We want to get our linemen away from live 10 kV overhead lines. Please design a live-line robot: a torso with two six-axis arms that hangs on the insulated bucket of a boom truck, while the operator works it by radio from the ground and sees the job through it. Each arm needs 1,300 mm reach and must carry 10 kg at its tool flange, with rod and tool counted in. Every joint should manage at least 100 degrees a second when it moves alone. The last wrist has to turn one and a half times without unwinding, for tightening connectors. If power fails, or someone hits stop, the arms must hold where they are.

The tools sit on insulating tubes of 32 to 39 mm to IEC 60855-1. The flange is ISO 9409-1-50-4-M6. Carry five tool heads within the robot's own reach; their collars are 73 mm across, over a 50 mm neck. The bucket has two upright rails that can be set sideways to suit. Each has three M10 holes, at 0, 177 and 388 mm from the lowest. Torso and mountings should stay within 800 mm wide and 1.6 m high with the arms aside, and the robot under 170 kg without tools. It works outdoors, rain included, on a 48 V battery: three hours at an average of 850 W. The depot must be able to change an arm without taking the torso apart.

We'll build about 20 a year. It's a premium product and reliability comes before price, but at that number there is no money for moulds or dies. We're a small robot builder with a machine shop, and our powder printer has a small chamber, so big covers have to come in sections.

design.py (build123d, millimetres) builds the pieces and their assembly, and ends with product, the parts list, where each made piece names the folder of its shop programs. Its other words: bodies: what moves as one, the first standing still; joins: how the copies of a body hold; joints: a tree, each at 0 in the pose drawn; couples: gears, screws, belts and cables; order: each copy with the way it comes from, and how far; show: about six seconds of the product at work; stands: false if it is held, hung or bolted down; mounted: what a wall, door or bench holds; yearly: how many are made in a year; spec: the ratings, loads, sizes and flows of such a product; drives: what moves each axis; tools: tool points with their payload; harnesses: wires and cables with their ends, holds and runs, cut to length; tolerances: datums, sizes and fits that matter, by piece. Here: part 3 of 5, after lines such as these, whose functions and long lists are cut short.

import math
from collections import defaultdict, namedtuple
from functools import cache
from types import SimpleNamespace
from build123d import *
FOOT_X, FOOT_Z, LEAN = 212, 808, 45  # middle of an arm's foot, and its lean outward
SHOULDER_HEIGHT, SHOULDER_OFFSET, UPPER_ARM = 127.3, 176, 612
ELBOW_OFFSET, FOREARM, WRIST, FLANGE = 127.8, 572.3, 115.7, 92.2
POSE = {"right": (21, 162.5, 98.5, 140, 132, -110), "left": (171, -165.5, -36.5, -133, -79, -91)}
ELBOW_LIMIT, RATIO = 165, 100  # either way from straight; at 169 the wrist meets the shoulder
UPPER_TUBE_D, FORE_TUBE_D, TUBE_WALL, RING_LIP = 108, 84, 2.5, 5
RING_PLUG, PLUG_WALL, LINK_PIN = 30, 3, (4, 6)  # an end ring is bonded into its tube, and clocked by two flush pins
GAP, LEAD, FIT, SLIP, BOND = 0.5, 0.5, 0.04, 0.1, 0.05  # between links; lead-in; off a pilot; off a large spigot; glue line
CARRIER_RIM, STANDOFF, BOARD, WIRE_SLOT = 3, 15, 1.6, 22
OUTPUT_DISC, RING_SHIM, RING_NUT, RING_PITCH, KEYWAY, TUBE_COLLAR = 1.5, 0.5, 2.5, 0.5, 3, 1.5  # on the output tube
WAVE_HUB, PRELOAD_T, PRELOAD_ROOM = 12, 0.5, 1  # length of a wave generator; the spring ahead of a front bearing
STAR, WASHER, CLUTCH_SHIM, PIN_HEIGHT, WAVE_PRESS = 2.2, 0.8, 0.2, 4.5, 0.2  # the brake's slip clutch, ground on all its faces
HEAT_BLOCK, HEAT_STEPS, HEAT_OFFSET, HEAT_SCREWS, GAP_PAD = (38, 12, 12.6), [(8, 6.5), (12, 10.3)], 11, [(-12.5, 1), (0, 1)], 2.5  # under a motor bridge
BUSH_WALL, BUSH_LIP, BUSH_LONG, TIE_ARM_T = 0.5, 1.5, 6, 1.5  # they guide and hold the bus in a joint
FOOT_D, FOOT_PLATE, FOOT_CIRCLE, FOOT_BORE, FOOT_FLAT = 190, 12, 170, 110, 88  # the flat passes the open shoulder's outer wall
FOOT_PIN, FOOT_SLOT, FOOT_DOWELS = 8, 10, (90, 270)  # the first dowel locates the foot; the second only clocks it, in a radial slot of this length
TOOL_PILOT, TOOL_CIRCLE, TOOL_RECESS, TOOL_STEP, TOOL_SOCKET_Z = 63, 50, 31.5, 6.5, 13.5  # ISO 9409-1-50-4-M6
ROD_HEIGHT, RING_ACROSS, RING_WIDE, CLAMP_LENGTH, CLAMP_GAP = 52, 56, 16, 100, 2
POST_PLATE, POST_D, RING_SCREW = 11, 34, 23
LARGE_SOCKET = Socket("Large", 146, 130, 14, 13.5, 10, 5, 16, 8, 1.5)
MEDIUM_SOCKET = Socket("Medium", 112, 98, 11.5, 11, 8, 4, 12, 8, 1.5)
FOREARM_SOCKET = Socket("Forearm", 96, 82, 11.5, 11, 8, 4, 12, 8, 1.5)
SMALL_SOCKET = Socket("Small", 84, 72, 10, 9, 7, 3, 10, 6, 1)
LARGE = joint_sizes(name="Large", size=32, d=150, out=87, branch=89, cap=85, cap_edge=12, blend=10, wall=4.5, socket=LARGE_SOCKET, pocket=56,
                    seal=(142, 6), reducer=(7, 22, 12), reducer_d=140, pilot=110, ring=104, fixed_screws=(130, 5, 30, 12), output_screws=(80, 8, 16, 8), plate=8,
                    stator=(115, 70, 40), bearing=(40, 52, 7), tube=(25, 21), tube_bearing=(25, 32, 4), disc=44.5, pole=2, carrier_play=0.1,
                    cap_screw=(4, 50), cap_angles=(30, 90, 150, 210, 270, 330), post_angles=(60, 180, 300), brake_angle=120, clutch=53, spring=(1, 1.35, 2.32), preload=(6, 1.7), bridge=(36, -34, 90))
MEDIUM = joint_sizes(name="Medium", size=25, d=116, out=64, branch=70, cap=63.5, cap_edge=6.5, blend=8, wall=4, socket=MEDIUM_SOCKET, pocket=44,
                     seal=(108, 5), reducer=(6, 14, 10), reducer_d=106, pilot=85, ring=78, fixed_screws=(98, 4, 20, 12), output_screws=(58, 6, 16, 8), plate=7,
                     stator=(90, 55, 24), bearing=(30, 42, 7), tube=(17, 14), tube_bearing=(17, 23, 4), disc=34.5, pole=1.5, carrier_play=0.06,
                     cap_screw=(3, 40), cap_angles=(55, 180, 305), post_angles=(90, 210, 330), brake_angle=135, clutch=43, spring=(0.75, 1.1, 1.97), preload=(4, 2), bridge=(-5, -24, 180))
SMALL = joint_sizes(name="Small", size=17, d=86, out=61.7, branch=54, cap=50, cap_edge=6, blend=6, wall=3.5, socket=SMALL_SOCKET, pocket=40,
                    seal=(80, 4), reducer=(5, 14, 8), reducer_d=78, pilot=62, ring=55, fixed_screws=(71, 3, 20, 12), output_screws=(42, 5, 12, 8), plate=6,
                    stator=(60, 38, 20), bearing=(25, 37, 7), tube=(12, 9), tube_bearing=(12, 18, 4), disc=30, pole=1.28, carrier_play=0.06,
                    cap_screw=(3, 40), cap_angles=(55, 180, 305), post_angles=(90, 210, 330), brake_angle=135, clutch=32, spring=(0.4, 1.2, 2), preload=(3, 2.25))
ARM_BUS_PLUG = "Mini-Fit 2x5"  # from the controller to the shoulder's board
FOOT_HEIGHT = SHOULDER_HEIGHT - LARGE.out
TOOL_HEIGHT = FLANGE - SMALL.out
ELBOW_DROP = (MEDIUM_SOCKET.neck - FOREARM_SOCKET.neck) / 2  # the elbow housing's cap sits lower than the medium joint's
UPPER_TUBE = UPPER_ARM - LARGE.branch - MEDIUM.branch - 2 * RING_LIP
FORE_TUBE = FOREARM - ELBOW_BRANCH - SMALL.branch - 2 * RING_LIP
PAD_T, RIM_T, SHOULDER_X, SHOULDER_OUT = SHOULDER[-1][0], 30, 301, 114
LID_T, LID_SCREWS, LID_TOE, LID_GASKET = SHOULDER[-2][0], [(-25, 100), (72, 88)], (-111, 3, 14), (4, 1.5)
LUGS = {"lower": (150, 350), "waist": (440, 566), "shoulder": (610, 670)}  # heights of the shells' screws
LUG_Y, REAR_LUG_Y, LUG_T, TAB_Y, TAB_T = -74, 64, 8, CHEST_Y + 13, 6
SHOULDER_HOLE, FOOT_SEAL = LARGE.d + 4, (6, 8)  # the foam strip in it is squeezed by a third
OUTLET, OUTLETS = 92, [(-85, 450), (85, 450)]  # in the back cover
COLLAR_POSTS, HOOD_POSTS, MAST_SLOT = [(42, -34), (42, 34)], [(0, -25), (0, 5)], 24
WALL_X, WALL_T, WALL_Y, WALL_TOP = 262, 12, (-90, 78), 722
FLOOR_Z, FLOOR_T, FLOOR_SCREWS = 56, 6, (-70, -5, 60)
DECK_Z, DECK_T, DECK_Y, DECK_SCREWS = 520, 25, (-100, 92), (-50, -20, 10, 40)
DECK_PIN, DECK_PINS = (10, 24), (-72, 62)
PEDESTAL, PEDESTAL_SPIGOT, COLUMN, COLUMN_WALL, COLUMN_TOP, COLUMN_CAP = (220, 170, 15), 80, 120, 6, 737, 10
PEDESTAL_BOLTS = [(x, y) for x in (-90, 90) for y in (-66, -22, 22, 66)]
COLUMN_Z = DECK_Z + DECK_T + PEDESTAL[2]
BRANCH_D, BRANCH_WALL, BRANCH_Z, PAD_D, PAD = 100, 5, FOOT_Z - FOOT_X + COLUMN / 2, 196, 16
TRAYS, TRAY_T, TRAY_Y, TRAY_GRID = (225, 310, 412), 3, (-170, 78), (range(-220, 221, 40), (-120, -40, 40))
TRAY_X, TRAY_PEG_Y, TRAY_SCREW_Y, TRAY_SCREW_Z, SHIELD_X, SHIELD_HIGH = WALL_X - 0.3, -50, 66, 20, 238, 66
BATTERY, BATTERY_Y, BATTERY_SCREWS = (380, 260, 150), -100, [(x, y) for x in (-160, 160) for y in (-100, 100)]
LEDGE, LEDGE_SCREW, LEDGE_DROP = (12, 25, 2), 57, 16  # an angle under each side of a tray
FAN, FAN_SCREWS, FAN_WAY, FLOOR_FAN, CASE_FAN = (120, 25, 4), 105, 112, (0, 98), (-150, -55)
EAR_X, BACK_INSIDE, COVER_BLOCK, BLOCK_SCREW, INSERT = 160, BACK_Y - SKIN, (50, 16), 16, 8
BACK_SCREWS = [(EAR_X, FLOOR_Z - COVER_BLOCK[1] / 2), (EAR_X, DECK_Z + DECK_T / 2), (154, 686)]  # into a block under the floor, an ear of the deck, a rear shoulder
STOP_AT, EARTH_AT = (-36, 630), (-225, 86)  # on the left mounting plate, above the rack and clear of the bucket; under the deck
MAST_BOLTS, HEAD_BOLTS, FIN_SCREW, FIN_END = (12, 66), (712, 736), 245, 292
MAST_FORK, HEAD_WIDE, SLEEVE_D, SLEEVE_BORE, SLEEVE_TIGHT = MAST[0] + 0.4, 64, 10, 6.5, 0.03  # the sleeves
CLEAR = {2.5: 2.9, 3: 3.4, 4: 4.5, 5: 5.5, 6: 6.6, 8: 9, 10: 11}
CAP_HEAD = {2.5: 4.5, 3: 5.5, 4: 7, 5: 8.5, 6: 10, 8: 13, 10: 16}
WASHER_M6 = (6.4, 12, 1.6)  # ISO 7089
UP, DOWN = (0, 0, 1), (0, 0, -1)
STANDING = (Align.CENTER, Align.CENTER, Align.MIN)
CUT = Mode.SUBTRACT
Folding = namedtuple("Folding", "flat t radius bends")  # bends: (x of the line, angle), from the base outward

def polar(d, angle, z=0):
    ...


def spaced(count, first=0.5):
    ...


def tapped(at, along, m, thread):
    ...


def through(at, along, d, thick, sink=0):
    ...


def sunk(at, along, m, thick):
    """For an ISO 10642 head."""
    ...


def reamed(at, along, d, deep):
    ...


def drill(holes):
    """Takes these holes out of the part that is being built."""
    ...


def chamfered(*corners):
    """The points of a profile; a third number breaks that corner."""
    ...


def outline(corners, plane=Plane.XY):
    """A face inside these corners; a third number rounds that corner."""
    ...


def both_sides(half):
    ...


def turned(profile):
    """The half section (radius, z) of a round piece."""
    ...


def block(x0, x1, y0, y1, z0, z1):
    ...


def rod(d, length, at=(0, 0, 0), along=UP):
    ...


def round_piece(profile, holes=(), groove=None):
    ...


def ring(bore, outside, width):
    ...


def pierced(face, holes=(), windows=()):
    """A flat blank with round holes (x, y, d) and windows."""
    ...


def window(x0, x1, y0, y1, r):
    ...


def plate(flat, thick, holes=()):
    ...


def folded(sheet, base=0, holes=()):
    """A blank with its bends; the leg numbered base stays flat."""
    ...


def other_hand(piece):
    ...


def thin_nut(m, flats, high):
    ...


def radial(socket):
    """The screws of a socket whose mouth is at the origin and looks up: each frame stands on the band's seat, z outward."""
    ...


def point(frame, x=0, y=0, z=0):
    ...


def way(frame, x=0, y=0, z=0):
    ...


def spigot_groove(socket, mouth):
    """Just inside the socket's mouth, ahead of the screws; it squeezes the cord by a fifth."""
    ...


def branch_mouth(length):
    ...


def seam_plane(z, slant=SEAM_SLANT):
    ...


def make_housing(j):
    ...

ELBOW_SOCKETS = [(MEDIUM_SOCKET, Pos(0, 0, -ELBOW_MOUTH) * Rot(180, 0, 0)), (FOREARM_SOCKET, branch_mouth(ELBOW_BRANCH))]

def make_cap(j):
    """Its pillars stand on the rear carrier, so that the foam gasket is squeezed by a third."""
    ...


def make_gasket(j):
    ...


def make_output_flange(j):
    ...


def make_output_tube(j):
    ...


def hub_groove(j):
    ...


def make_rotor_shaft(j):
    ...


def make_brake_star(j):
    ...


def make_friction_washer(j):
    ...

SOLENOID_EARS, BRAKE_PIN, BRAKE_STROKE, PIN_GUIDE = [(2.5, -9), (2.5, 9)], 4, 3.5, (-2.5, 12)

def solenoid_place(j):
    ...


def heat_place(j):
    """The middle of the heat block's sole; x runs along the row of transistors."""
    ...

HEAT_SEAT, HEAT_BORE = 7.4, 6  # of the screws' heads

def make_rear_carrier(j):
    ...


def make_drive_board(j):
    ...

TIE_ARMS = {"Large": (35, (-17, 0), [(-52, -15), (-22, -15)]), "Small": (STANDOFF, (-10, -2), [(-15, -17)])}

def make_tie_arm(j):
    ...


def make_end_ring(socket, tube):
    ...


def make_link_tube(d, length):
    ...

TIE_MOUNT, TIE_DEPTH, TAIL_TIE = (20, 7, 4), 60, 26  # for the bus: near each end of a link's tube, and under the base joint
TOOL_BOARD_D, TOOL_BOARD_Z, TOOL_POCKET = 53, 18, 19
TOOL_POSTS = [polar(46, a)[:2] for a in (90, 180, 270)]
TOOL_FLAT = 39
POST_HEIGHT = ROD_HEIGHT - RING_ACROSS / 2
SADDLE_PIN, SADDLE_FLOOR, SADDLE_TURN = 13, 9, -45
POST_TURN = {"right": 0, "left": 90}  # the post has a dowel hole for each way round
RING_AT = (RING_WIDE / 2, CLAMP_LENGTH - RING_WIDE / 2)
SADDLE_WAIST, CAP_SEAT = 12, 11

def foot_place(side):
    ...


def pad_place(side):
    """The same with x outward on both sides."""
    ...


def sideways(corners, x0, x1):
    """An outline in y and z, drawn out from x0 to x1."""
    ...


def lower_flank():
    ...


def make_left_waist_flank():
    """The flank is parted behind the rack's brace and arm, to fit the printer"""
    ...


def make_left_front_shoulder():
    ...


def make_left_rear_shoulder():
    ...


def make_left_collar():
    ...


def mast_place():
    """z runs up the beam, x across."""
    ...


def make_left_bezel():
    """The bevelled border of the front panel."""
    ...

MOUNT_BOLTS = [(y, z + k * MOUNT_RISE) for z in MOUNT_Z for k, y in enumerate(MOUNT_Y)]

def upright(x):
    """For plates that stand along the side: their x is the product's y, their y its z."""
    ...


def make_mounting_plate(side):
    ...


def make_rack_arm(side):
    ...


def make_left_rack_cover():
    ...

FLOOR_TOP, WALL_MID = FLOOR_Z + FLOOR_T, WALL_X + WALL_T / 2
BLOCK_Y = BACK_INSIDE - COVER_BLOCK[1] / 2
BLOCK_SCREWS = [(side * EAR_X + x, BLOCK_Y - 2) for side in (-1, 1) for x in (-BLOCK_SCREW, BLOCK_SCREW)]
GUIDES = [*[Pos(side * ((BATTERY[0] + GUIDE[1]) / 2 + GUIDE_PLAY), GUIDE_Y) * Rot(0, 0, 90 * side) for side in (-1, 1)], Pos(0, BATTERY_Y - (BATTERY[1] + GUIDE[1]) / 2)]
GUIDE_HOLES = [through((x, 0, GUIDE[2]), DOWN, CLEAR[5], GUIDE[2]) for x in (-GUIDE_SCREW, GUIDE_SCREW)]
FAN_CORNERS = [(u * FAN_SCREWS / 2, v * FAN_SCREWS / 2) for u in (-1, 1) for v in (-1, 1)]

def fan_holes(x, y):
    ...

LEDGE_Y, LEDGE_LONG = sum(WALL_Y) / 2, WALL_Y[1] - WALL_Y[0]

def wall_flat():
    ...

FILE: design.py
def wall_holes(side):
    face, inward = WALL_T * (side > 0), (0, 0, -side)
    lugs = [*[(LUG_Y, z) for heights in LUGS.values() for z in heights], *[(REAR_LUG_Y, z) for z in LUGS["shoulder"]]]
    return [*[tapped((y, z, face), inward, 8, WALL_T + 3) for y, z in MOUNT_BOLTS], *[tapped((y, z, face), inward, 4, WALL_T + 2) for y, z in lugs],
            *[sunk((y, DECK_Z + DECK_T / 2, face), inward, 8, WALL_T) for y in DECK_SCREWS], *[tapped((y, FLOOR_TOP, WALL_T / 2), (0, 1, 0), 5, 16) for y in FLOOR_SCREWS],
            *[tapped((y, z + TRAY_SCREW_Z, face), inward, 4, WALL_T + 2) for z in TRAYS for y in (TRAY_PEG_Y, TRAY_SCREW_Y)],
            *[tapped((LEDGE_Y + y, z - LEDGE_DROP, face), inward, 4, WALL_T + 2) for z in TRAYS for y in (-LEDGE_SCREW, LEDGE_SCREW)],
            *[reamed((y, DECK_Z + DECK_T / 2, face), inward, DECK_PIN[0], WALL_T + 1) for y in DECK_PINS]]


def make_side_wall(side):
    return plate(wall_flat(), WALL_T, wall_holes(side))


DECK_POCKET = 10
DECK_HOLES = [through((x, y, DECK_T), DOWN, CLEAR[10], DECK_T) for x, y in PEDESTAL_BOLTS]
ANTENNA_AT = (EAR_X, 118)
DECK_THREADS = [*[tapped((side * WALL_X, y, DECK_T / 2), (-side, 0, 0), 8, 20) for side in (-1, 1) for y in DECK_SCREWS],
                *[tapped((side * EAR_X, BACK_INSIDE, DECK_T / 2), (0, -1, 0), 5, 11) for side in (-1, 1)], tapped((*ANTENNA_AT, DECK_T), DOWN, 6, 12), tapped((*EARTH_AT, 0), UP, 4, 12),
                *[reamed((side * WALL_X, y, DECK_T / 2), (-side, 0, 0), DECK_PIN[0], DECK_PIN[1] - WALL_T) for side in (-1, 1) for y in DECK_PINS]]


def deck_flat():
    ear = [(EAR_X + 12, DECK_Y[1], 9), (EAR_X + 12, BACK_INSIDE, 3), (EAR_X - 12, BACK_INSIDE, 3), (EAR_X - 12, DECK_Y[1], 9)]
    return outline(both_sides([(WALL_X, DECK_Y[0], 12), (WALL_X, DECK_Y[1], 12), *ear]))


def deck_pockets():
    return [window(*sorted((side * x0, side * x1)), y0, y1, 9) for side in (-1, 1) for x0, x1 in ((116, 171), (177, 232)) for y0, y1 in ((-88, -10), (2, 80))]


def make_deck():
    with BuildPart() as part:
        extrude(deck_flat(), DECK_T, dir=UP)
        extrude([Pos(0, 0, DECK_T) * pocket for pocket in deck_pockets()], DECK_POCKET, dir=DOWN, mode=CUT)
        revolve(turned([(0, 0), (PEDESTAL_SPIGOT / 2, 0), (PEDESTAL_SPIGOT / 2, DECK_T - LEAD), (PEDESTAL_SPIGOT / 2 + LEAD, DECK_T), (0, DECK_T)]), Axis.Z, mode=CUT)
        drill(DECK_HOLES + DECK_THREADS)
    return part.part


PEDESTAL_HOLES = [tapped((x, y, 0), UP, 10, PEDESTAL[2] + 4) for x, y in PEDESTAL_BOLTS]
PEDESTAL_BORE, SPIGOT_HIGH = 66, 4


def make_pedestal_foot():
    with BuildPart() as part:
        Box(*PEDESTAL, align=STANDING)
        add(rod(PEDESTAL_SPIGOT - SLIP, SPIGOT_HIGH, along=DOWN))
        Cylinder(PEDESTAL_BORE / 2, 3 * PEDESTAL[2], mode=CUT)
        drill(PEDESTAL_HOLES)
    return part.part


COLUMN_WAY = 50  # seen along the branch, its grommet is open 44 x 21 for the arm's plug


def make_pedestal_column():
    with BuildPart() as part:
        with BuildSketch():
            RectangleRounded(COLUMN, COLUMN, COLUMN_WALL + 2)
            RectangleRounded(COLUMN - 2 * COLUMN_WALL, COLUMN - 2 * COLUMN_WALL, 2, mode=CUT)
        extrude(amount=COLUMN_TOP - COLUMN_Z)
        add(rod(COLUMN_WAY, 2 * COLUMN, (-COLUMN, 0, BRANCH_Z - COLUMN_Z), (1, 0, 0)), mode=CUT)
    return part.part


PAD_RECESS, ARM_PLUG, RISER_TIE = 3, -40, -95  # the plug pair of an arm lies in its branch, within reach of the open pad
BRANCH_ENDS = (-(FOOT_X - COLUMN / 2) / math.sin(math.radians(LEAN)), PAD_RECESS - PAD)


def make_pedestal_branch():
    with BuildPart() as part:
        with BuildSketch(Plane.XY.offset(BRANCH_ENDS[1])):
            Circle(BRANCH_D / 2)
            Circle(BRANCH_D / 2 - BRANCH_WALL, mode=CUT)
        extrude(amount=BRANCH_ENDS[0] - BRANCH_D)
        split(bisect_by=Plane(Pos(0, 0, BRANCH_ENDS[0]) * Rot(0, 90 - LEAN, 0)))
    return part.part


PAD_BORE, WELD_STOCK = 80, 1  # the pads and the foot's underside are faced and drilled after welding
PAD_HOLES = [*[tapped(polar(FOOT_CIRCLE, a), DOWN, 8, PAD + 3) for a in spaced(4)], *[reamed(polar(FOOT_CIRCLE, a), DOWN, FOOT_PIN, 10) for a in FOOT_DOWELS]]


def pad_profile(stock=0):
    seat = BRANCH_D / 2 + 0.15
    return chamfered((PAD_BORE / 2, PAD_RECESS - PAD, 1), (seat, PAD_RECESS - PAD), (seat, -PAD, LEAD), (PAD_D / 2, -PAD, 1), (PAD_D / 2, stock, 1 + stock), (PAD_BORE / 2, stock, 1 + stock))


def make_shoulder_pad():
    return round_piece(pad_profile(), PAD_HOLES)


CAP_WAY = (0, 31, 30)
COLUMN_CAP_HOLES = [tapped((x, y, COLUMN_CAP), DOWN, 4, COLUMN_CAP + 2) for x, y in [*both_sides(COLLAR_POSTS), *HOOD_POSTS]]


def column_cap_flat():
    return pierced(window(3 - COLUMN / 2, COLUMN / 2 - 3, 3 - COLUMN / 2, COLUMN / 2 - 3, 6), [CAP_WAY])


def make_pedestal_cap():
    return plate(column_cap_flat(), COLUMN_CAP, COLUMN_CAP_HOLES)


RIB_T, RIB_X = 6, 38
FOOT_SLEEVE = MAST_FORK + 2 * RIB_T
CHEEK_HOLES = [reamed((*point(mast_place(), z=s)[1:], RIB_T), DOWN, SLEEVE_D, RIB_T + 1) for s in MAST_BOLTS]


def rib_flat():
    return outline([(0, 0), (22, 0), (22, 8), (6, 95), (0, 95)])


def make_pedestal_rib():
    return plate(rib_flat(), RIB_T)


def cheek_flat():
    edge = [(COLUMN / 2, 672), (COLUMN / 2 + 8, 672), (143, 812, 10), (134, 836, 10), (COLUMN / 2 + 6, 790, 10), (COLUMN / 2 + 6, COLUMN_TOP), (COLUMN / 2, COLUMN_TOP - 6)]
    return outline(edge)


def make_mast_cheek():
    return plate(cheek_flat(), RIB_T, CHEEK_HOLES)


COVER_BLOCK_HOLES = [tapped((0, COVER_BLOCK[1] / 2, 0), (0, -1, 0), 5, COVER_BLOCK[1] + 2), *[tapped((x, -2, COVER_BLOCK[1] / 2), DOWN, 5, COVER_BLOCK[1] + 2) for x in (-BLOCK_SCREW, BLOCK_SCREW)]]


def make_cover_block():
    """Lies under the floor, so that battery and trays slide out over it."""
    with BuildPart() as part:
        Box(*COVER_BLOCK, COVER_BLOCK[1])
        drill(COVER_BLOCK_HOLES)
    return part.part


POWER_BOARD, POWER_BOARD_X, POWER_STANDOFF = (170, 96), -140, 12
POWER_POSTS = both_sides([(79, -30), (79, 30), (26, -30), (26, 42)])
SHIELD_SCREWS = [(side * (SHIELD_X + 9), y) for side in (-1, 1) for y in (-30, 30)]
TIE_X = range(-200, 201, 40)


def tray_sheet():
    """It slides on the ledges; each flange runs onto a screw head in the wall and takes one screw at the back; a grid for the units; slots along the rear edge for cable ties."""
    less = 2 * TRAY_T - math.pi / 4 * 1.38 * TRAY_T
    bend, front = TRAY_X - less, TRAY_PEG_Y - 12
    peg = bend + TRAY_SCREW_Z - less
    low, high = peg - CAP_HEAD[4] / 2 - 0.4, peg + CAP_HEAD[4] / 2 + 0.4
    slot = [(low, front, 2), (low, TRAY_PEG_Y + 5, 3), (high, TRAY_PEG_Y + 5, 3), (high, front, 2)]
    edge = both_sides([(236, TRAY_Y[0], 8), (bend - 8, front), *slot, (bend + 30, front, 4), (bend + 30, TRAY_Y[1], 4)])
    grid = [*[(x, y, CLEAR[4]) for x in TRAY_GRID[0] for y in TRAY_GRID[1]], *both_sides([(peg, TRAY_SCREW_Y, CLEAR[4])])]
    return Folding(pierced(outline(edge), grid, [window(x - 14, x + 14, TRAY_Y[1] - 10, TRAY_Y[1] - 5, 2) for x in TIE_X]), TRAY_T, TRAY_T, [(-bend, 90), (bend, 90)])


TRAY_HOLES = [*[tapped((POWER_BOARD_X + x, y, TRAY_T), DOWN, 3, TRAY_T + 2) for x, y in POWER_POSTS], *[tapped((x, y, TRAY_T), DOWN, 3, TRAY_T + 2) for x, y in SHIELD_SCREWS]]


def make_tray():
    return folded(tray_sheet(), 1, TRAY_HOLES)


SHIELD_T, SHIELD_Y = 1.5, (-136, 54)


def shield_sheets():
    """One blank, upside down: across it the sides with their feet, and along it (turned by 90 degrees) the front wall and the rear lip."""
    less = 2 * SHIELD_T - math.pi / 4 * 1.38 * SHIELD_T
    side, (y0, y1) = SHIELD_X - less, (SHIELD_Y[0] + less, SHIELD_Y[1] - less)
    foot = side + SHIELD_HIGH - 2 * less
    edge = both_sides([(foot - 4, y0 + 3), (foot - 4, -48), (foot + 15, -48, 3), (foot + 15, 46, 3), (foot - 4, 46), (foot - 4, y1 - 3)])
    holes = [(math.copysign(foot + abs(x) - SHIELD_X + SHIELD_T - less, x), y, CLEAR[3]) for x, y in SHIELD_SCREWS]
    fan = fan_holes(-CASE_FAN[0], CASE_FAN[1])
    return (Folding(pierced(outline(edge), holes + fan), SHIELD_T, SHIELD_T, [(-foot, -90), (-side, 90), (side, 90), (foot, -90)]),
            Folding(pierced(window(y0 - SHIELD_HIGH + 2, y1 + 14, 3 - side, side - 3, 2), [(y, -x, d) for x, y, d in fan]), SHIELD_T, SHIELD_T, [(y0, 90), (y1, 90)]))


def make_shield_case():
    crosswise, lengthwise = shield_sheets()
    with BuildPart() as part:
        add([folded(crosswise, 2), Rot(0, 0, 90) * folded(lengthwise, 1)])
    return part.part

def power_board_flat():
    return pierced(window(-POWER_BOARD[0] / 2, POWER_BOARD[0] / 2, -POWER_BOARD[1] / 2, POWER_BOARD[1] / 2, 3), [(x, y, 3.2) for x, y in POWER_POSTS])


def make_power_board():
    return plate(power_board_flat(), BOARD)


# ------------------------------------------------------------------ bought units in the torso
Unit = namedtuple("Unit", "size feet sockets grams bought")  # sockets in the rear face: x, z, plug
PLUGS = {"RJ45": (11.8, 6.9), "XT30": (10.6, 5.6), "XT60": (15.9, 8.6), "SB50": (36, 16.5), "Mini-Fit 2x2": (10, 10), "Mini-Fit 2x5": (22.6, 10), "Micro-Fit 2x2": (7.3, 7.3), "Micro-Fit 2x4": (13.3, 7.3),
         "JST VH 2": (8.3, 9), "JST PH 2": (6.2, 4.9), "JST XH 2": (7.8, 6.1), "JST XH 4": (12.7, 6.1), "JST XH 8": (22.7, 6.1), "Nano-Fit 2x3": (8.9, 6.9), "ferrule": (5, 5), "SMA": (9, 9)}
CONTACTS = {"RJ45": (8, 2, 4), "SB50": (32, -9, 0), "XT60": (11, -2, 2), "SMA": (4, -2, 2)}  # what stands inside a socket: width, from and to in height


def corners(x, y0, y1):
    return [(side * x, y) for side in ((-1, 1) if x else (1,)) for y in (y0, y1)]


UNITS = {
    "Battery": Unit(BATTERY, BATTERY_SCREWS, {"power": (-40, 90, "SB50"), "wake": (-150, 110, "JST XH 2"), "charge": (130, 90, "XT30")}, 22000,
                    "lithium battery pack (NMC) 48 V 70 Ah with handle, BMS protection, thermistor, 30 A fuse and a switched 15 A charging port"),
    "Arm controller": Unit((210, 200, 72), corners(60, -70, 90), {"power": (-50, 25, "XT60"), "arm": (0, 45, ARM_BUS_PLUG), "net": (70, 45, "RJ45"), "stop": (25, 22, "Micro-Fit 2x2")}, 3600,
                           "robot arm controller 48 V DC 18 A (36 A for 3 s) with precharge, brake chopper, 18 A breaker, bus terminator, 24 V logic supply and two-channel stop input"),
    "Computer": Unit((170, 180, 52), corners(40, -80, 80), {"power": (-60, 20, "JST VH 2"), "net": (30, 20, "RJ45"), "fan": (-10, 30, "JST PH 2")}, 2200, "industrial computer 24 V 60 W"),
    "Network switch": Unit((190, 180, 40), corners(80, -80, 80), {"power": (-84, 20, "JST VH 2"), **{f"port{k + 1}": (-60 + 22 * k, 20, "RJ45") for k in range(7)}}, 1000, "PoE network switch 24 V 50 W"),
    "Radio": Unit((66, 180, 45), corners(20, -80, 80), {"net": (-18, 20, "RJ45"), "stop": (4, 12, "Nano-Fit 2x3"), "aerial": (20, 28, "SMA")}, 600,
                  "wireless bridge, PoE 8 W, with two-channel radio stop contacts and a reset contact"),
    "Contactor": Unit((60, 100, 60), corners(0, -40, 40), {"in": (-18, 42, "ferrule"), "out": (18, 42, "ferrule"), "coil": (0, 14, "JST XH 4")}, 420, "DC contactor 60 V 50 A with mirror contact, coil 24 V 4 W"),
    "Safety relay": Unit((80, 100, 55), corners(0, -40, 40), {"power": (14, 14, "JST XH 2"), "coils": (-18, 14, "JST XH 8"), "reset": (30, 14, "JST PH 2"), "arms": (-26, 38, "Micro-Fit 2x4"),
                                                              "button": (4, 38, "Micro-Fit 2x2"), "radio": (26, 38, "Nano-Fit 2x3")}, 360,
                         "two-channel safety relay 24 V 3 W with monitored reset, feedback loop, and instant and delayed outputs"),
    "Converter": Unit((56, 100, 56), corners(0, -40, 40), {"power": (-10, 20, "Mini-Fit 2x2")}, 620, "DC-DC converter 48 V to 24 V 240 W, current-limited at 10 A"),
}


def make_unit(name):
    """A ribbed case with threads below and sockets behind."""
    (wide, deep, high), feet, sockets = UNITS[name][:3]
    with BuildPart() as part:
        extrude(window(-wide / 2, wide / 2, -deep / 2, deep / 2, 4), high, dir=UP)
        with Locations((0, 0, high)), GridLocations(14, 0, int(wide // 14) - 1, 1):
            Box(6, deep - 24, 6, mode=CUT)
        add([rod(6 if name == "Battery" else 4, 12, (x, y, 0)) for x, y in feet], mode=CUT)
        if name == "Battery":
            extrude(Pos(0, deep / 2, 35) * pierced(window(-65, 65, -20, 36, 12), windows=[window(-55, 55, -10, 26, 4)]), 14, dir=UP)
        for x, z, plug in sockets.values():
            with Locations((x, deep / 2, z)):
                Box(PLUGS[plug][0], 30 if plug in ("RJ45", "SB50") else 18, PLUGS[plug][1], mode=CUT)
            if plug in CONTACTS:
                across_x, z0, z1 = CONTACTS[plug]
                add(block(x - across_x / 2, x + across_x / 2, deep / 2 - 16, deep / 2, z + z0, z + z1))
    return part.part


def make_fan():
    """It blows through its flange, at z = 0. Frame, hub, struts and the guard on the inlet side; blades and filter mat are left out"""
    side, high, flange = FAN
    with BuildPart() as part:
        extrude(pierced(window(-side / 2, side / 2, -side / 2, side / 2, 6), fan_holes(0, 0)), flange, dir=UP)
        add([ring(FAN_WAY, side - 2, high), rod(42, high), *[Pos(0, 0, high - 2) * ring(d, d + 4, 2) for d in (56, 74, 92)]])
        with PolarLocations(0, 2, 0, 180):
            Box(FAN_WAY + 2, 5, high, align=STANDING)
    return part.part


def make_outlet_filter():
    """Five louvres shed the rain; y is up, and the mat behind them is left out"""
    r = OUTLET / 2
    with BuildPart() as part:
        extrude(window(-r - 7, r + 7, -r - 7, r + 7, 4), 5, dir=UP)
        extrude(window(0.3 - r, r - 0.3, 0.3 - r, r - 0.3, 2), 12, dir=DOWN)
        add(block(3 - r, r - 3, 3 - r, r - 3, -12, 5), mode=CUT)
        add([sideways([(y - 10, 4), (y - 8, 4), (y + 10, -10), (y + 8, -10)], 2 - r, r - 2) for y in range(-34, 35, 17)])
    return part.part


def make_charging_inlet():
    """With its screw cap on."""
    return round_piece([(0, -28), (11, -28), (11, 0), (15, 0), (15, 3), (13, 3), (13, 13, 2), (0, 13)])


def make_reset_button():
    return round_piece([(0, -28), (11, -28), (11, 0), (14, 0), (14, 4, 1), (9, 4), (9, 3), (0, 3)])


def make_antenna():
    return round_piece([(0, -10), (3, -10), (3, 0), (10, 0), (10, 22, 2), (6, 26), (5, 110, 4), (0, 110)])


def make_power_button():
    return round_piece([(0, -32), (11, -32), (11, 0), (19, 0), (18, 4, 2), (9, 4), (9, 2), (0, 2)])


def make_stop_button():
    return round_piece([(0, -36), (11, -36), (11, 0), (15, 0), (15, 10), (10, 10), (10, 16), (20, 16), (20, 28, 8), (0, 28)])


def make_isolator():
    with BuildPart() as part:
        revolve(turned([(0, -58), (21, -58, 3), (21, 0), (11, 0), (11, 10), (0, 10)]), Axis.Z)
        add(block(-9.5, 9.5, -3, 3, 10, 19))
    return part.part


def make_switch_nut():
    return thin_nut(22, 27, 4)


# ------------------------------------------------------------------ each size and hand is a piece
def make_large_housing():
    return make_housing(LARGE)


def make_large_cap():
    return make_cap(LARGE)


def make_large_cap_gasket():
    return make_gasket(LARGE)


def make_large_output_flange():
    return make_output_flange(LARGE)


def make_large_output_tube():
    return make_output_tube(LARGE)


def make_large_rear_carrier():
    return make_rear_carrier(LARGE)


def make_large_rotor_shaft():
    return make_rotor_shaft(LARGE)


def make_large_brake_star():
    return make_brake_star(LARGE)


def make_large_friction_washer():
    return make_friction_washer(LARGE)


def make_large_tie_arm():
    return make_tie_arm(LARGE)


def make_large_drive_board():
    return make_drive_board(LARGE)


def make_medium_housing():
    return make_housing(MEDIUM)


def make_medium_cap():
    return make_cap(MEDIUM)


def make_medium_cap_gasket():
    return make_gasket(MEDIUM)


def make_medium_output_flange():
    return make_output_flange(MEDIUM)


def make_medium_output_tube():
    return make_output_tube(MEDIUM)


def make_medium_rear_carrier():
    return make_rear_carrier(MEDIUM)


def make_medium_rotor_shaft():
    return make_rotor_shaft(MEDIUM)


def make_medium_brake_star():
    return make_brake_star(MEDIUM)


def make_medium_friction_washer():
    return make_friction_washer(MEDIUM)


def make_medium_drive_board():
    return make_drive_board(MEDIUM)


def make_small_housing():
    return make_housing(SMALL)


def make_small_cap():
    return make_cap(SMALL)


def make_small_cap_gasket():
    return make_gasket(SMALL)


def make_small_output_flange():
    return make_output_flange(SMALL)


def make_small_output_tube():
    return make_output_tube(SMALL)


def make_small_rear_carrier():
    return make_rear_carrier(SMALL)


def make_small_rotor_shaft():
    return make_rotor_shaft(SMALL)


def make_small_brake_star():
    return make_brake_star(SMALL)


def make_small_friction_washer():
    return make_friction_washer(SMALL)


def make_small_tie_arm():
    return make_tie_arm(SMALL)


def make_small_drive_board():
    return make_drive_board(SMALL)


def make_shoulder_end_ring():
    return make_end_ring(LARGE_SOCKET, UPPER_TUBE_D)


def make_elbow_end_ring():
    return make_end_ring(MEDIUM_SOCKET, UPPER_TUBE_D)


def make_forearm_end_ring():
    return make_end_ring(FOREARM_SOCKET, FORE_TUBE_D)


def make_wrist_end_ring():
    return make_end_ring(SMALL_SOCKET, FORE_TUBE_D)


def make_upper_arm_tube():
    return make_link_tube(UPPER_TUBE_D, UPPER_TUBE)


def make_forearm_tube():
    return make_link_tube(FORE_TUBE_D, FORE_TUBE)


def make_right_lower_flank():
    return other_hand(lower_flank())


def make_right_waist_flank():
    return other_hand(make_left_waist_flank())


def make_right_front_shoulder():
    return other_hand(make_left_front_shoulder())


def make_right_rear_shoulder():
    return other_hand(make_left_rear_shoulder())


def make_right_rack_cover():
    return other_hand(make_left_rack_cover())


def make_right_bezel():
    return other_hand(make_left_bezel())


def make_right_collar():
    return other_hand(make_left_collar())


def make_right_side_wall():
    return make_side_wall(-1)


def make_left_side_wall():
    return make_side_wall(1)


def make_right_rack_arm():
    return make_rack_arm(-1)


def make_left_rack_arm():
    return make_rack_arm(1)


def make_right_mounting_plate():
    return make_mounting_plate(-1)


def make_left_mounting_plate():
    return make_mounting_plate(1)


# ------------------------------------------------------------------ where every copy lies, and the order in which it goes in
PLACES, BODIES, JOINS, SCREWS = defaultdict(list), {"torso": []}, [], {}
JOINTS, COUPLES, DRIVES, TOOLS, MODULES, LINKS = [], [], [], [], {}, {}
HANDS = {"right": -1, "left": 1}  # the robot's own
FRONT, REAR = (0, -1, 0), (0, 1, 0)


def put(piece, place=Location(), body="torso"):
    PLACES[piece].append(place)
    BODIES.setdefault(body, []).append(f"{piece}-{len(PLACES[piece])}")
    return BODIES[body][-1]


def step(copies, source=None, travel=0):
    return {"put": [copies] if isinstance(copies, str) else list(copies), **({"from": list(source), "travel": round(travel)} if source else {})}


def group(name, steps, source, travel):
    return [{"group": name, "steps": steps}, step("@" + name, source, travel)]


def join(kind, one, *others):
    JOINS.extend([one, other, kind] for other in others)


def facing(at, outward):
    return Plane(at, z_dir=outward).location


def screws(kind, m, length, frames, body="torso", further=0):
    """Screws stand on their frames; those that point the same way go in at one step. Threads in metal take a medium threadlocker."""
    piece, sets = f"{kind} screw {'' if kind == 'Tapping' else 'M'}{m}x{length}", defaultdict(list)
    SCREWS[piece] = (kind, m, length)
    for frame in frames:
        sets[way(frame, z=1)].append(put(piece, frame, body))
    return [step(names, outward, length + further + 5) for outward, names in sets.items()]


def lay_o_ring(socket, mouth, body):
    groove = spigot_groove(socket, 0)
    return {"put": [put(f"{socket.name} O-ring", mouth * Pos(0, 0, groove.z + groove.wide / 2), body)], "in_place": "opened"}


def lay_heat_block(m, body):
    """In the two larger sizes, on thermal paste; a wrist's bridge loses under 1 W."""
    if m.j is SMALL:
        return []
    sole, up = m.at * heat_place(m.j), way(m.at, z=1)
    riser, pad = put("Heat block", sole, body), put("Gap pad", sole * Pos(0, 0, HEAT_BLOCK[2]), body)
    join("glue", riser, pad)
    return [step(riser, up, m.j.cap), *screws("Socket", 3, 12, [sole * Pos(x, y, HEAT_SEAT) for x, y in HEAT_SCREWS], body, 10), step(pad, up, m.j.cap)]


def wall_place(bore, z):
    """For a tie mount that lies along a bore, on its +x side."""
    return Plane((math.sqrt(bore ** 2 - TIE_MOUNT[1] ** 2) / 2, 0, z), x_dir=UP, z_dir=(-1, 0, 0)).location


def lay_branch_tie(m, body):
    """Over the branch, for the bus that comes out of the next joint's hollow shaft."""
    m.mount_at = m.at * wall_place(m.j.room, m.j.board + 8)
    m.mount = put("Tie mount", m.mount_at, body)
    join("glue", m.housing, m.mount)
    m.steps.insert(2, step(m.mount, way(m.at, z=1), m.j.cap))


def lay_module(label, j, at, fixed, turning, turn):
    """One joint: its housing lies at `at` on the body `fixed`; its output, on `turning`, stands turned by `turn`."""
    size, out, spin, up, down = j.name, at * Rot(0, 0, turn), label + " rotor", way(at, z=1), way(at, z=-1)
    level, far = lambda z: at * Pos(0, 0, z), j.cap + j.out
    bearing = lambda sizes, z, inner, outer: [put(f"Bearing {BEARINGS[sizes]} inner ring", level(z), inner), put(f"Bearing {BEARINGS[sizes]} outer ring", level(z), outer)]
    m = SimpleNamespace(j=j, at=at, out=out, housing=put(f"{size} housing", at, fixed), stator=put(f"{size} stator", level(j.motor), fixed), carrier=put(f"{size} rear carrier", at, fixed),
                        board=put(f"{size} drive board", level(j.board), fixed), solenoid=put("Brake solenoid", at * solenoid_place(j), fixed),
                        flange=put(f"{size} output flange", out, turning), tube=put(f"{size} output tube", out, turning))
    shaft, magnets = put(f"{size} rotor shaft", at, spin), put(f"{size} magnet rotor", level(j.motor + 2), spin)
    front, back, third = bearing(j.bearing, j.front, spin, fixed), bearing(j.bearing, j.back, spin, fixed), bearing(j.tube_bearing, j.shaft_end - j.tube_bearing[2], turning, spin)
    reducer = [put(f"{size} circular spline", at, fixed), put(f"{size} flexspline", out, turning), put(f"{size} wave generator", level(j.rear - WAVE_HUB), spin)]
    hub_clip, preload = put(f"{size} circlip", level(hub_groove(j).z), spin), put(f"{size} preload spring", level(j.lip), fixed)
    star, washers = put(f"{size} brake star", level(j.star), label + " clutch"), [put(f"{size} friction washer", level(z), spin) for z in (j.star - WASHER, j.star + STAR)]
    spring = put(f"{size} wave washer" if j is SMALL else f"{size} disc spring", level(j.pack - WAVE_PRESS), spin)
    clutch = [washers[0], star, washers[1], spring, put(f"{size} clutch shim", level(j.clip - CLUTCH_SHIM), spin), put(f"{size} circlip", level(j.clip), spin)]
    motor_ring, seal = put(f"{size} motor encoder ring", level(j.motor_ring), spin), put(f"{size} shaft seal", level(j.mouth), fixed)
    encoder = [put(f"{size} {piece}", out * Pos(0, 0, z), turning) for piece, z in (("ring shim", j.tube_step), ("output encoder ring", j.output_ring), ("ring nut", j.output_ring + OUTPUT_DISC))]
    m.grommet = put("Tool lead grommet" if label.endswith(AXES[-1]) else f"{size} wire bush", level(j.dish - TUBE_COLLAR) * Rot(180, 0, 0), turning)
    bushes = [m.grommet, put(f"{size} wire bush", level(j.tube_end), turning)]
    dowel = put("Dowel 4x10", out * Pos(polar(j.output_screws[0], 0, j.output - 5)), turning)
    pin_at = at * solenoid_place(j) * Pos(PIN_GUIDE[1], 0, PIN_HEIGHT) * Rot(0, -90, 0)
    pin = put("Brake pin", pin_at, label + " brake")
    join("press", shaft, front[0], back[0], third[1], motor_ring)
    join("press", m.housing, seal)
    join("press", reducer[1], dowel)
    join("press", m.tube, *bushes)
    join("clamp", shaft, clutch[-1], hub_clip)
    join("glue", m.housing, m.stator)
    join("glue", shaft, magnets)
    join("glue", m.tube, m.flange)  # the two draw out of the tube's bearing as one
    under = lambda frame, pattern, z: [frame * Pos(polar(pattern[0], a, z)) * Rot(180, 0, 0) for a in spaced(pattern[3])]
    posts = [at * Pos(polar(j.circle, a, j.board + BOARD)) for a in j.post_angles]
    anchor = []
    if size in TIE_ARMS:
        pillar, high = put("Joint standoff" if j is SMALL else "Tall standoff", posts[1], fixed), TIE_ARMS[size][0]
        m.tie_arm, posts[1] = put(f"{size} tie arm", level(j.board + BOARD + high), fixed), posts[1] * Pos(0, 0, high + TIE_ARM_T)
        anchor = [step(pillar, up, j.cap), step(m.tie_arm, up, j.cap)]
    # Whatever is pressed into or onto the shaft goes on while its front end is free for the anvil; the reducer takes its dowel on the bench
    m.steps = [step(m.housing), step(m.stator, up, far), step(preload, up, far),
               *group(spin + " set", [step(shaft), step(magnets, up, 70), step(front, down, 30), step(back, up, 30), step(third, up, 30)], up, far),
               step(m.carrier, up, j.cap), step([put("Joint standoff", at * Pos(polar(j.circle, a, j.deck)), fixed) for a in j.post_angles], up, j.cap),
               *[step(copy, up, j.cap) for copy in clutch], step(motor_ring, up, j.cap),
               step(reducer[2], down, 70), step(hub_clip, down, 70), *group(label + " reducer", [step(reducer[:2]), step(dowel, down, 30)], down, 70),
               *screws("Reducer", *j.fixed_screws[1:3], under(at, j.fixed_screws, j.face), fixed),
               *group(label + " output", [step(m.flange), step(m.tube, down, far)], down, far),
               *screws("Reducer", *j.output_screws[1:3], under(out, j.output_screws, j.dish), turning), step(seal, down, 30), lay_o_ring(j.socket, level(-j.out), turning),
               *lay_heat_block(m, fixed), step([m.solenoid, pin], up, j.cap),
               *screws("Socket", 2.5, 6, [at * solenoid_place(j) * Pos(x, y, 1.5) for x, y in SOLENOID_EARS], fixed), step(m.board, up, j.cap),
               *[step(copy, up, j.cap) for copy in encoder], step(bushes[0], down, 30), step(bushes[1], up, j.cap), *anchor, *screws("Button", 3, 6, posts, fixed)]
    JOINTS.append({"name": spin, "type": "hinge", "on": fixed, "moves": spin, "at": point(at), "axis": up})
    JOINTS.append({"name": label + " clutch", "type": "hinge", "on": spin, "moves": label + " clutch", "at": point(at), "axis": up, "holds_by": [washers[1], star]})
    JOINTS.append({"name": label + " brake", "type": "slide", "on": fixed, "moves": label + " brake", "at": point(pin_at), "axis": way(pin_at, z=1), "range": [0, BRAKE_STROKE], "holds_by": [m.solenoid, pin]})
    COUPLES.append({"follows": spin, "drive": label, "ratio": RATIO if j is not SMALL else -RATIO, "between": [reducer[2], reducer[1]], "unit": True})
    DRIVES.append({"joint": label, "by": [m.stator, magnets], **RATINGS[size], "brake": True})
    MODULES[label] = m
    return m


def lay_cap(j, at, body):
    gasket, cap = put(f"{j.name} cap gasket", at * seam_plane(j.seam).location * Pos(0.25, 0), body), put(f"{j.name} cap", at, body)
    return [step(gasket, way(at, z=1), 60), step(cap, way(at, z=1), j.cap), *screws("Sealing", *j.cap_screw, [at * Pos(polar(j.circle, a, j.cap_seat)) for a in j.cap_angles], body, j.cap - j.cap_seat + 10)]


def lay_socket(socket, mouth, body, holder):
    """The ring of screws, and the band that is stretched over it."""
    band = put(f"{socket.name} band", mouth * Pos(0, 0, -socket.band), body)
    join("press", holder, band)
    return [*screws("Countersunk", socket.screw, socket.length, [mouth * at for at in radial(socket)], body), {"put": [band], "in_place": "opened"}]


def lay_link(body, tube, d, near, far):
    """A tube with a ring in each end, bonded with structural epoxy and pinned before that sets; near and far are (ring, mouth of the socket that takes it, that socket)."""
    rings, pipe = [put(piece, mouth, body) for piece, mouth, _ in (near, far)], put(tube, near[1] * Pos(0, 0, RING_LIP), body)
    join("glue", pipe, *rings)
    pins = []
    for at in [mouth * facing(polar(d - SLIP, a, RING_LIP + RING_PLUG / 2), polar(-2, a)) for _, mouth, _ in (near, far) for a in spaced(2, 0)]:
        pins.append(step(put("Link pin", at, body), way(at, z=-1), 15))
        join("press", pipe, *pins[-1]["put"])
    seals = [lay_o_ring(socket, mouth, body) for _, mouth, socket in (near, far)]
    wall = Plane((0, math.sqrt((d / 2 - TUBE_WALL) ** 2 - (TIE_MOUNT[1] / 2) ** 2), RING_LIP + TIE_DEPTH), x_dir=UP, z_dir=FRONT).location
    mounts = [(put("Tie mount", mouth * wall, body), mouth * wall) for _, mouth, _ in (near, far)]
    join("glue", pipe, *[mount for mount, _ in mounts])
    LINKS[body] = [*mounts, rings[1]]
    return group(body + " tube", [step(pipe), *[step(mount, way(at, x=-1), TIE_DEPTH + 20) for mount, at in mounts], step(rings[0], way(near[1], z=-1), 30), step(rings[1], way(far[1], z=-1), 30), *pins, *seals], way(near[1], z=1), 40)


def lay_clamp(hand, at, body, flange):
    """The twin-ring clamp, tightened by hand on an insulating rod; z of `at` points out of the tool flange. Drawn shut: a rod opens its split"""
    post_at, out = at * Rot(0, 0, POST_TURN[hand]), way(at, z=1)
    turned_at = post_at * Rot(0, 0, SADDLE_TURN)
    post, saddle = put("Clamp post", post_at, body), put("Clamp saddle", turned_at * Pos(0, -CLAMP_LENGTH / 2, ROD_HEIGHT) * Rot(-90, 0, 0), body)
    pins = [put("Dowel 6x12", at * Pos(polar(TOOL_CIRCLE, 180, -6)), body), *[put("Dowel 4x10", turned_at * Pos(0, y, POST_HEIGHT - 5), body) for y in (-SADDLE_PIN, SADDLE_PIN)]]
    rings = [turned_at * Pos(0, y - CLAMP_LENGTH / 2, ROD_HEIGHT) for y in RING_AT]
    join("press", flange, pins[0])
    join("press", post, *pins[1:])
    TOOLS.append({"on": saddle, "at": point(at, z=ROD_HEIGHT), "payload_kg": 10})
    return [step(pins[0], out, 20), step(post, out, 20), *screws("Countersunk", 6, 20, [at * Pos(polar(TOOL_CIRCLE, a, POST_PLATE)) for a in spaced(4)], body),
            step(pins[1:], out, 20), step(saddle, out, 20), *screws("Countersunk", 8, 25, [at * Pos(0, 0, POST_HEIGHT + SADDLE_FLOOR)], body),
            step([put("Clamp cap", r * Pos(0, RING_WIDE / 2, -CLAMP_GAP) * Rot(90, 0, 0), body) for r in rings], out, 30),
            *screws("Socket", 4, 25, [r * Pos(x, 0, CAP_SEAT - CLAMP_GAP) for r in rings for x in (-RING_SCREW, RING_SCREW)], body)]


def arm_frames(side, q):
    """The foot, the three large and medium housings, the elbow housing, the three wrist housings, and the tool flange's face."""
    foot = foot_place(side)
    base = foot * Rot(0, 0, q[0]) * Pos(0, 0, SHOULDER_HEIGHT)
    lift = base * Rot(0, 90, 0) * Rot(0, 0, q[1]) * Pos(0, 0, SHOULDER_OFFSET)
    elbow = lift * Pos(UPPER_ARM, 0, 0) * Rot(0, 0, 180)
    corner = elbow * Rot(180, 0, 0) * Rot(0, 0, q[2]) * Pos(0, 0, ELBOW_OFFSET)
    first = corner * Pos(FOREARM, 0, 0) * Rot(0, 0, 180)
    second = first * Pos(0, 0, -WRIST) * Rot(0, 0, q[3]) * Rot(0, -90, 0)
    third = second * Pos(0, 0, -WRIST) * Rot(0, 0, q[4]) * Rot(0, -90, 0)
    return foot, base, lift, elbow, corner, first, second, third, third * Pos(0, 0, -FLANGE) * Rot(0, 0, q[5])


def lay_arm(hand):
    """The arm is built and tested on the bench, plugged in, and set into its foot through the open shoulder. In service the two lids come off,
    the base joint is turned to bring each of the foot's four bolts clear, and arm and foot lift out as one."""
    q = POSE[hand]
    straight = math.copysign(180, q[2]) - q[2]
    foot, base, lift, elbow, corner, first, second, third, face = arm_frames(HANDS[hand], q)
    links = ["torso", *[f"{hand} {name}" for name in ("shoulder link", "upper arm", "forearm", "wrist link 1", "wrist link 2", "tool")]]
    axes, m = [f"{hand} {name}" for name in AXES], []
    for k, (j, at, turn) in enumerate(zip((LARGE, LARGE, MEDIUM, SMALL, SMALL, SMALL), (base, lift, elbow, first, second, third), (-q[0], -q[1], -q[2], *q[3:]))):
        span = [straight - ELBOW_LIMIT, straight + ELBOW_LIMIT] if j is MEDIUM else [-360, 360]
        JOINTS.append({"name": axes[k], "type": "hinge", "on": links[k], "moves": links[k + 1], "at": point(at), "axis": way(at, z=-1 if j is MEDIUM else 1), "range": span})
        m.append(lay_module(axes[k], j, at, *(links[k + 1], links[k]) if j is LARGE else links[k:k + 2], turn))
    mouth = [one.at * branch_mouth(one.j.branch) for one in m]
    shoe_plate, pins = put("Arm foot", pad_place(HANDS[hand])), [put("Dowel 8x20", foot * Pos(polar(FOOT_CIRCLE, a, -10))) for a in FOOT_DOWELS]
    knuckle, flange = put("Elbow housing", corner, links[3]), put("Tool flange", face, links[6])
    plug_at = face * facing((TOOL_FLAT, 0, TOOL_SOCKET_Z), (1, 0, 0))
    MODULES[hand] = SimpleNamespace(foot=foot, corner=corner, knuckle=knuckle, face=face, socket=put("Tool socket", plug_at, links[6]), socket_at=plug_at,
                                    board=put("Tool board", face * Pos(0, 0, TOOL_BOARD_Z), links[6]))
    join("press", PADS[hand], *pins)
    mount = lambda k, frame, sign=1: group(axes[k] + " joint", m[k].steps, way(frame, z=sign), 40)
    for k, body in ((0, links[1]), (4, links[4]), (5, links[5])):
        lay_branch_tie(m[k], body)
    MODULES[hand].mount_at = pad_place(HANDS[hand]) * Pos(TAIL_TIE, 0, SHOULDER_HEIGHT + LARGE.dish) * Rot(180, 0, 0)
    MODULES[hand].mount = put("Tie mount", MODULES[hand].mount_at)
    join("glue", m[0].flange, MODULES[hand].mount)
    m[0].steps.append(step(MODULES[hand].mount, way(foot, z=-1), 30))
    early = [step(pins, way(foot, z=1), 60), step(shoe_plate, way(foot, z=1), 60), *screws("Socket", 8, 25, [foot * Pos(polar(FOOT_CIRCLE, a, FOOT_PLATE)) for a in spaced(4)])]
    *ring_screws, band = lay_socket(LARGE_SOCKET, foot * Pos(0, 0, FOOT_HEIGHT), "torso", shoe_plate)
    over_ledge = [{"put": one["put"], "path": [way(foot * at, z=LARGE_SOCKET.length + 5), way(foot, z=7), way(foot * at, z=200)]} for one, at in zip(ring_screws, radial(LARGE_SOCKET))]
    fixing = [*over_ledge, band, {"put": [put("Foot seal", foot * Pos(0, 0, PAD_T - FOOT_SEAL[1]))], "in_place": "wound"}]
    join("glue", *fixing[-2]["put"], *fixing[-1]["put"])
    forearm = [step(knuckle), *lay_link(links[3], "Forearm tube", FORE_TUBE_D, ("Forearm end ring", corner * ELBOW_SOCKETS[1][1], FOREARM_SOCKET), ("Wrist end ring", mouth[3], SMALL_SOCKET)),
               *lay_socket(FOREARM_SOCKET, corner * ELBOW_SOCKETS[1][1], links[3], knuckle)]
    late = [*group(axes[0] + " joint", m[0].steps, None, 0), *mount(1, mouth[0]), *lay_socket(LARGE_SOCKET, mouth[0], links[1], m[0].housing),
            *lay_link(links[2], "Upper arm tube", UPPER_TUBE_D, ("Shoulder end ring", mouth[1], LARGE_SOCKET), ("Elbow end ring", mouth[2], MEDIUM_SOCKET)),
            *lay_socket(LARGE_SOCKET, mouth[1], links[2], m[1].housing),
            *mount(2, mouth[1]), *lay_socket(MEDIUM_SOCKET, mouth[2], links[2], m[2].housing),
            *group(links[3] + " link", forearm, way(corner, z=1), 40), *lay_socket(MEDIUM_SOCKET, corner * ELBOW_SOCKETS[0][1], links[3], knuckle)]
    for k in (3, 4, 5):
        late += [*mount(k, mouth[k], -1), *lay_socket(SMALL_SOCKET, mouth[k], links[k], m[k].housing)]
    tool = [step(flange), step(MODULES[hand].socket, way(plug_at, z=1), 20), step(MODULES[hand].board, way(face, z=1), 30),
            *screws("Socket", 2.5, 6, [face * Pos(x, y, TOOL_BOARD_Z + BOARD) for x, y in TOOL_POSTS], links[6], 10)]
    late += [*group(hand + " flange", tool, way(face, z=-1), 40), *lay_socket(SMALL_SOCKET, face * Pos(0, 0, TOOL_HEIGHT), links[6], flange)]
    for one, body in zip(m, (*links[1:3], *links[2:6])):
        late += lay_cap(one.j, one.at, body)
    late += [*lay_cap(MEDIUM, corner * Pos(0, 0, -ELBOW_DROP), links[3]), *lay_clamp(hand, face * Rot(180, 0, 0), links[6], flange)]
    return [*early, *group(hand + " arm", late, way(foot, z=1), 60), *fixing, *lay_lids(hand)]


def lay_lids(hand):
    """Each half comes in under the base joint, is set down, and slides home until its toe lies under the collar's ledge."""
    at, steps = pad_place(HANDS[hand]), []
    for which, half in (("First", 1), ("Second", -1)):
        lid, gasket = put(which + " shoulder lid", at), put("Lid gasket", at * Pos(0, 0, LID_T - LID_GASKET[1] * (half > 0)) * Rot(90 - 90 * half, 0, 0))
        join("glue", lid, gasket)
        name = f"{hand} {which.lower()} lid"
        steps += [{"group": name, "steps": [step(lid), step(gasket, way(at, z=-1), 20)]}, {"put": ["@" + name], "path": [way(at, y=half * (LID_TOE[2] + 2)), way(at, z=9), way(at, y=half * 150)]}]
    return [*steps, *screws("Lid", 4, 12, [at * Pos(x, half * y, PAD_T) for x, y in LID_SCREWS for half in (-1, 1)])]


def lay_fan(at, length):
    """Screwed to a sheet, through which it blows."""
    return [step(put("Fan", at), way(at, z=1), 30), *screws("Button", 4, length, [at * Pos(x, y, FAN[2]) for x, y in FAN_CORNERS])]

def lay_frame():
    floor, deck, column = put("Floor plate", Pos(0, 0, FLOOR_Z)), put("Deck", Pos(0, 0, DECK_Z)), put("Pedestal column", Pos(0, 0, COLUMN_Z))
    sole, lid = put("Pedestal foot", Pos(0, 0, DECK_Z + DECK_T)), put("Pedestal cap", Pos(0, 0, COLUMN_TOP))
    welded, steps = [step(sole), step(column, UP, 30), step(lid, UP, 30)], [step(floor)]
    join("weld", column, sole, lid)  # the pedestal is TIG-welded in a jig
    for hand, side in HANDS.items():
        at = pad_place(side)
        branch, PADS[hand] = put("Pedestal branch", at), put("Shoulder pad", at)
        ribs = [put("Pedestal rib", Rot(0, 0, 90 - 90 * side) * upright(x - RIB_T / 2) * Pos(COLUMN / 2, COLUMN_Z)) for x in (-RIB_X, RIB_X)]
        cheek = put("Mast cheek", upright(side * (MAST_FORK + RIB_T) / 2 - RIB_T / 2))
        join("weld", column, branch, cheek, *ribs)
        join("weld", sole, *ribs)
        join("weld", branch, PADS[hand])
        RISERS[hand] = (put("Tie mount", at * wall_place(BRANCH_D - 2 * BRANCH_WALL, RISER_TIE)), PLACES["Tie mount"][-1], branch)
        join("glue", branch, RISERS[hand][0])
        welded += [step(ribs, (0, side, 0), 40), step(cheek, REAR, 40), *group(hand + " branch", [step(branch), step(PADS[hand], way(at, z=1), 20)], (side, 0, 0), 60)]
        steps += [step(put(f"{hand.title()} side wall", upright(side * WALL_MID - WALL_T / 2)), UP, 30), *screws("Socket", 5, 20, [facing((side * WALL_MID, y, FLOOR_Z), DOWN) for y in FLOOR_SCREWS])]
        steps += [step(put("Cover block", Pos(side * EAR_X, BLOCK_Y, BACK_SCREWS[0][1])), DOWN, 20),
                  *screws("Socket", 4, 10, [facing((side * WALL_X, TRAY_PEG_Y, z + TRAY_SCREW_Z), (-side, 0, 0)) for z in TRAYS])]
        ledges = [Plane((side * WALL_X, LEDGE_Y, z), x_dir=(-side, 0, 0), z_dir=(0, -side, 0)).location for z in TRAYS]
        steps += [step([put("Tray ledge", at) for at in ledges], (-side, 0, 0), 30),
                  *screws("Button", 4, 10, [at * facing((LEDGE[2], LEDGE_DROP, z), (1, 0, 0)) for at in ledges for z in (-LEDGE_SCREW, LEDGE_SCREW)])]
    steps += screws("Countersunk", 5, 16, [Pos(x, y, FLOOR_TOP) for x, y in BLOCK_SCREWS])
    steps += [step([put("Battery guide", Pos(0, 0, FLOOR_TOP) * at) for at in GUIDES], UP, 20), *screws("Button", 5, 16, [Pos(0, 0, FLOOR_TOP) * at * Pos(hole.at) for at in GUIDES for hole in GUIDE_HOLES]),
              *lay_fan(facing((*FLOOR_FAN, FLOOR_Z), DOWN), 10)]
    welded += [step(put("Column grommet", facing((side * COLUMN / 2, 0, BRANCH_Z), (-side, 0, 0))), (-side, 0, 0), 15) for side in (-1, 1)]
    welded += [step(put("Cap grommet", Pos(*CAP_WAY[:2], COLUMN_TOP)), UP, 20)]
    welded += [{"put": [mount], "path": [way(at, z=20), way(at, x=30 - RISER_TIE)]} for mount, at, _ in RISERS.values()]
    pins = [step([put("Dowel 10x24", facing((side * (WALL_X + WALL_T), y, DECK_Z + DECK_T / 2), (-side, 0, 0))) for y in DECK_PINS], (side, 0, 0), 30) for side in (-1, 1)]
    join("press", deck, *pins[0]["put"], *pins[1]["put"])
    return [*steps, step(deck, REAR, 220), *pins, *screws("Countersunk", 8, 30, [facing((side * (WALL_X + WALL_T), y, DECK_Z + DECK_T / 2), (side, 0, 0)) for side in (-1, 1) for y in DECK_SCREWS]),
            *group("pedestal", welded, UP, 200), *screws("Socket", 10, 40, [facing((x, y, DECK_Z), DOWN) for x, y in PEDESTAL_BOLTS])]


def cross_bolts(sleeve, spots, wide, length):
    """Sleeves across the mast, and through each a bolt with two washers and a lock nut."""
    at = lambda side, out=0: [mast_place() * facing((side * (wide / 2 + out), 0, s), (side, 0, 0)) for s in spots]
    sleeves = [put(sleeve, place * Pos(0, 0, -wide)) for place in at(1)]
    join("press", "Mast-1", *sleeves)
    return [step(sleeves, (1, 0, 0), wide + 5), *[step([put("Washer M6", place) for place in at(side)], (side, 0, 0), 10) for side in (-1, 1)],
            *screws("Socket", 6, length, at(1, WASHER_M6[2])), step([put("Lock nut M6", place) for place in at(-1, WASHER_M6[2])], (-1, 0, 0), 20)]


def lay_button(piece, at, sheet):
    """From outside, with its nut behind the sheet."""
    return [step(put(piece, at), way(at, z=1), 50), step(put("Switch nut", at * facing((0, 0, -sheet), DOWN)), way(at, z=-1), 50)]


def lay_shell(hand, name, y, heights, fitted=()):
    """From the front or the rear, with what was fitted to it on the bench; its lugs are screwed to the side wall."""
    side, source, shell = HANDS[hand], FRONT if y < 0 else REAR, put(f"{hand.title()} {name}")
    steps = group(f"{hand} {name}", [step(shell), *fitted], source, 360) if fitted else [step(shell, source, 360)]
    return [*steps, *screws("Button", 4, 16, [facing((side * (WALL_X - LUG_T), y, z), (-side, 0, 0)) for z in heights], further=120)]


def lay_insert(piece, at, shell):
    """Knurled, and pressed in hot."""
    insert = put(piece, at)
    join("press", shell + "-1", insert)
    return step(insert, way(at, z=1), 20)


def lay_lid_insert(hand, shell, k, half):
    side, (x, y) = HANDS[hand], LID_SCREWS[k]
    return lay_insert("Lid insert", foot_place(side) * Pos(side * x, half * y, LID_T), f"{hand.title()} {shell}")
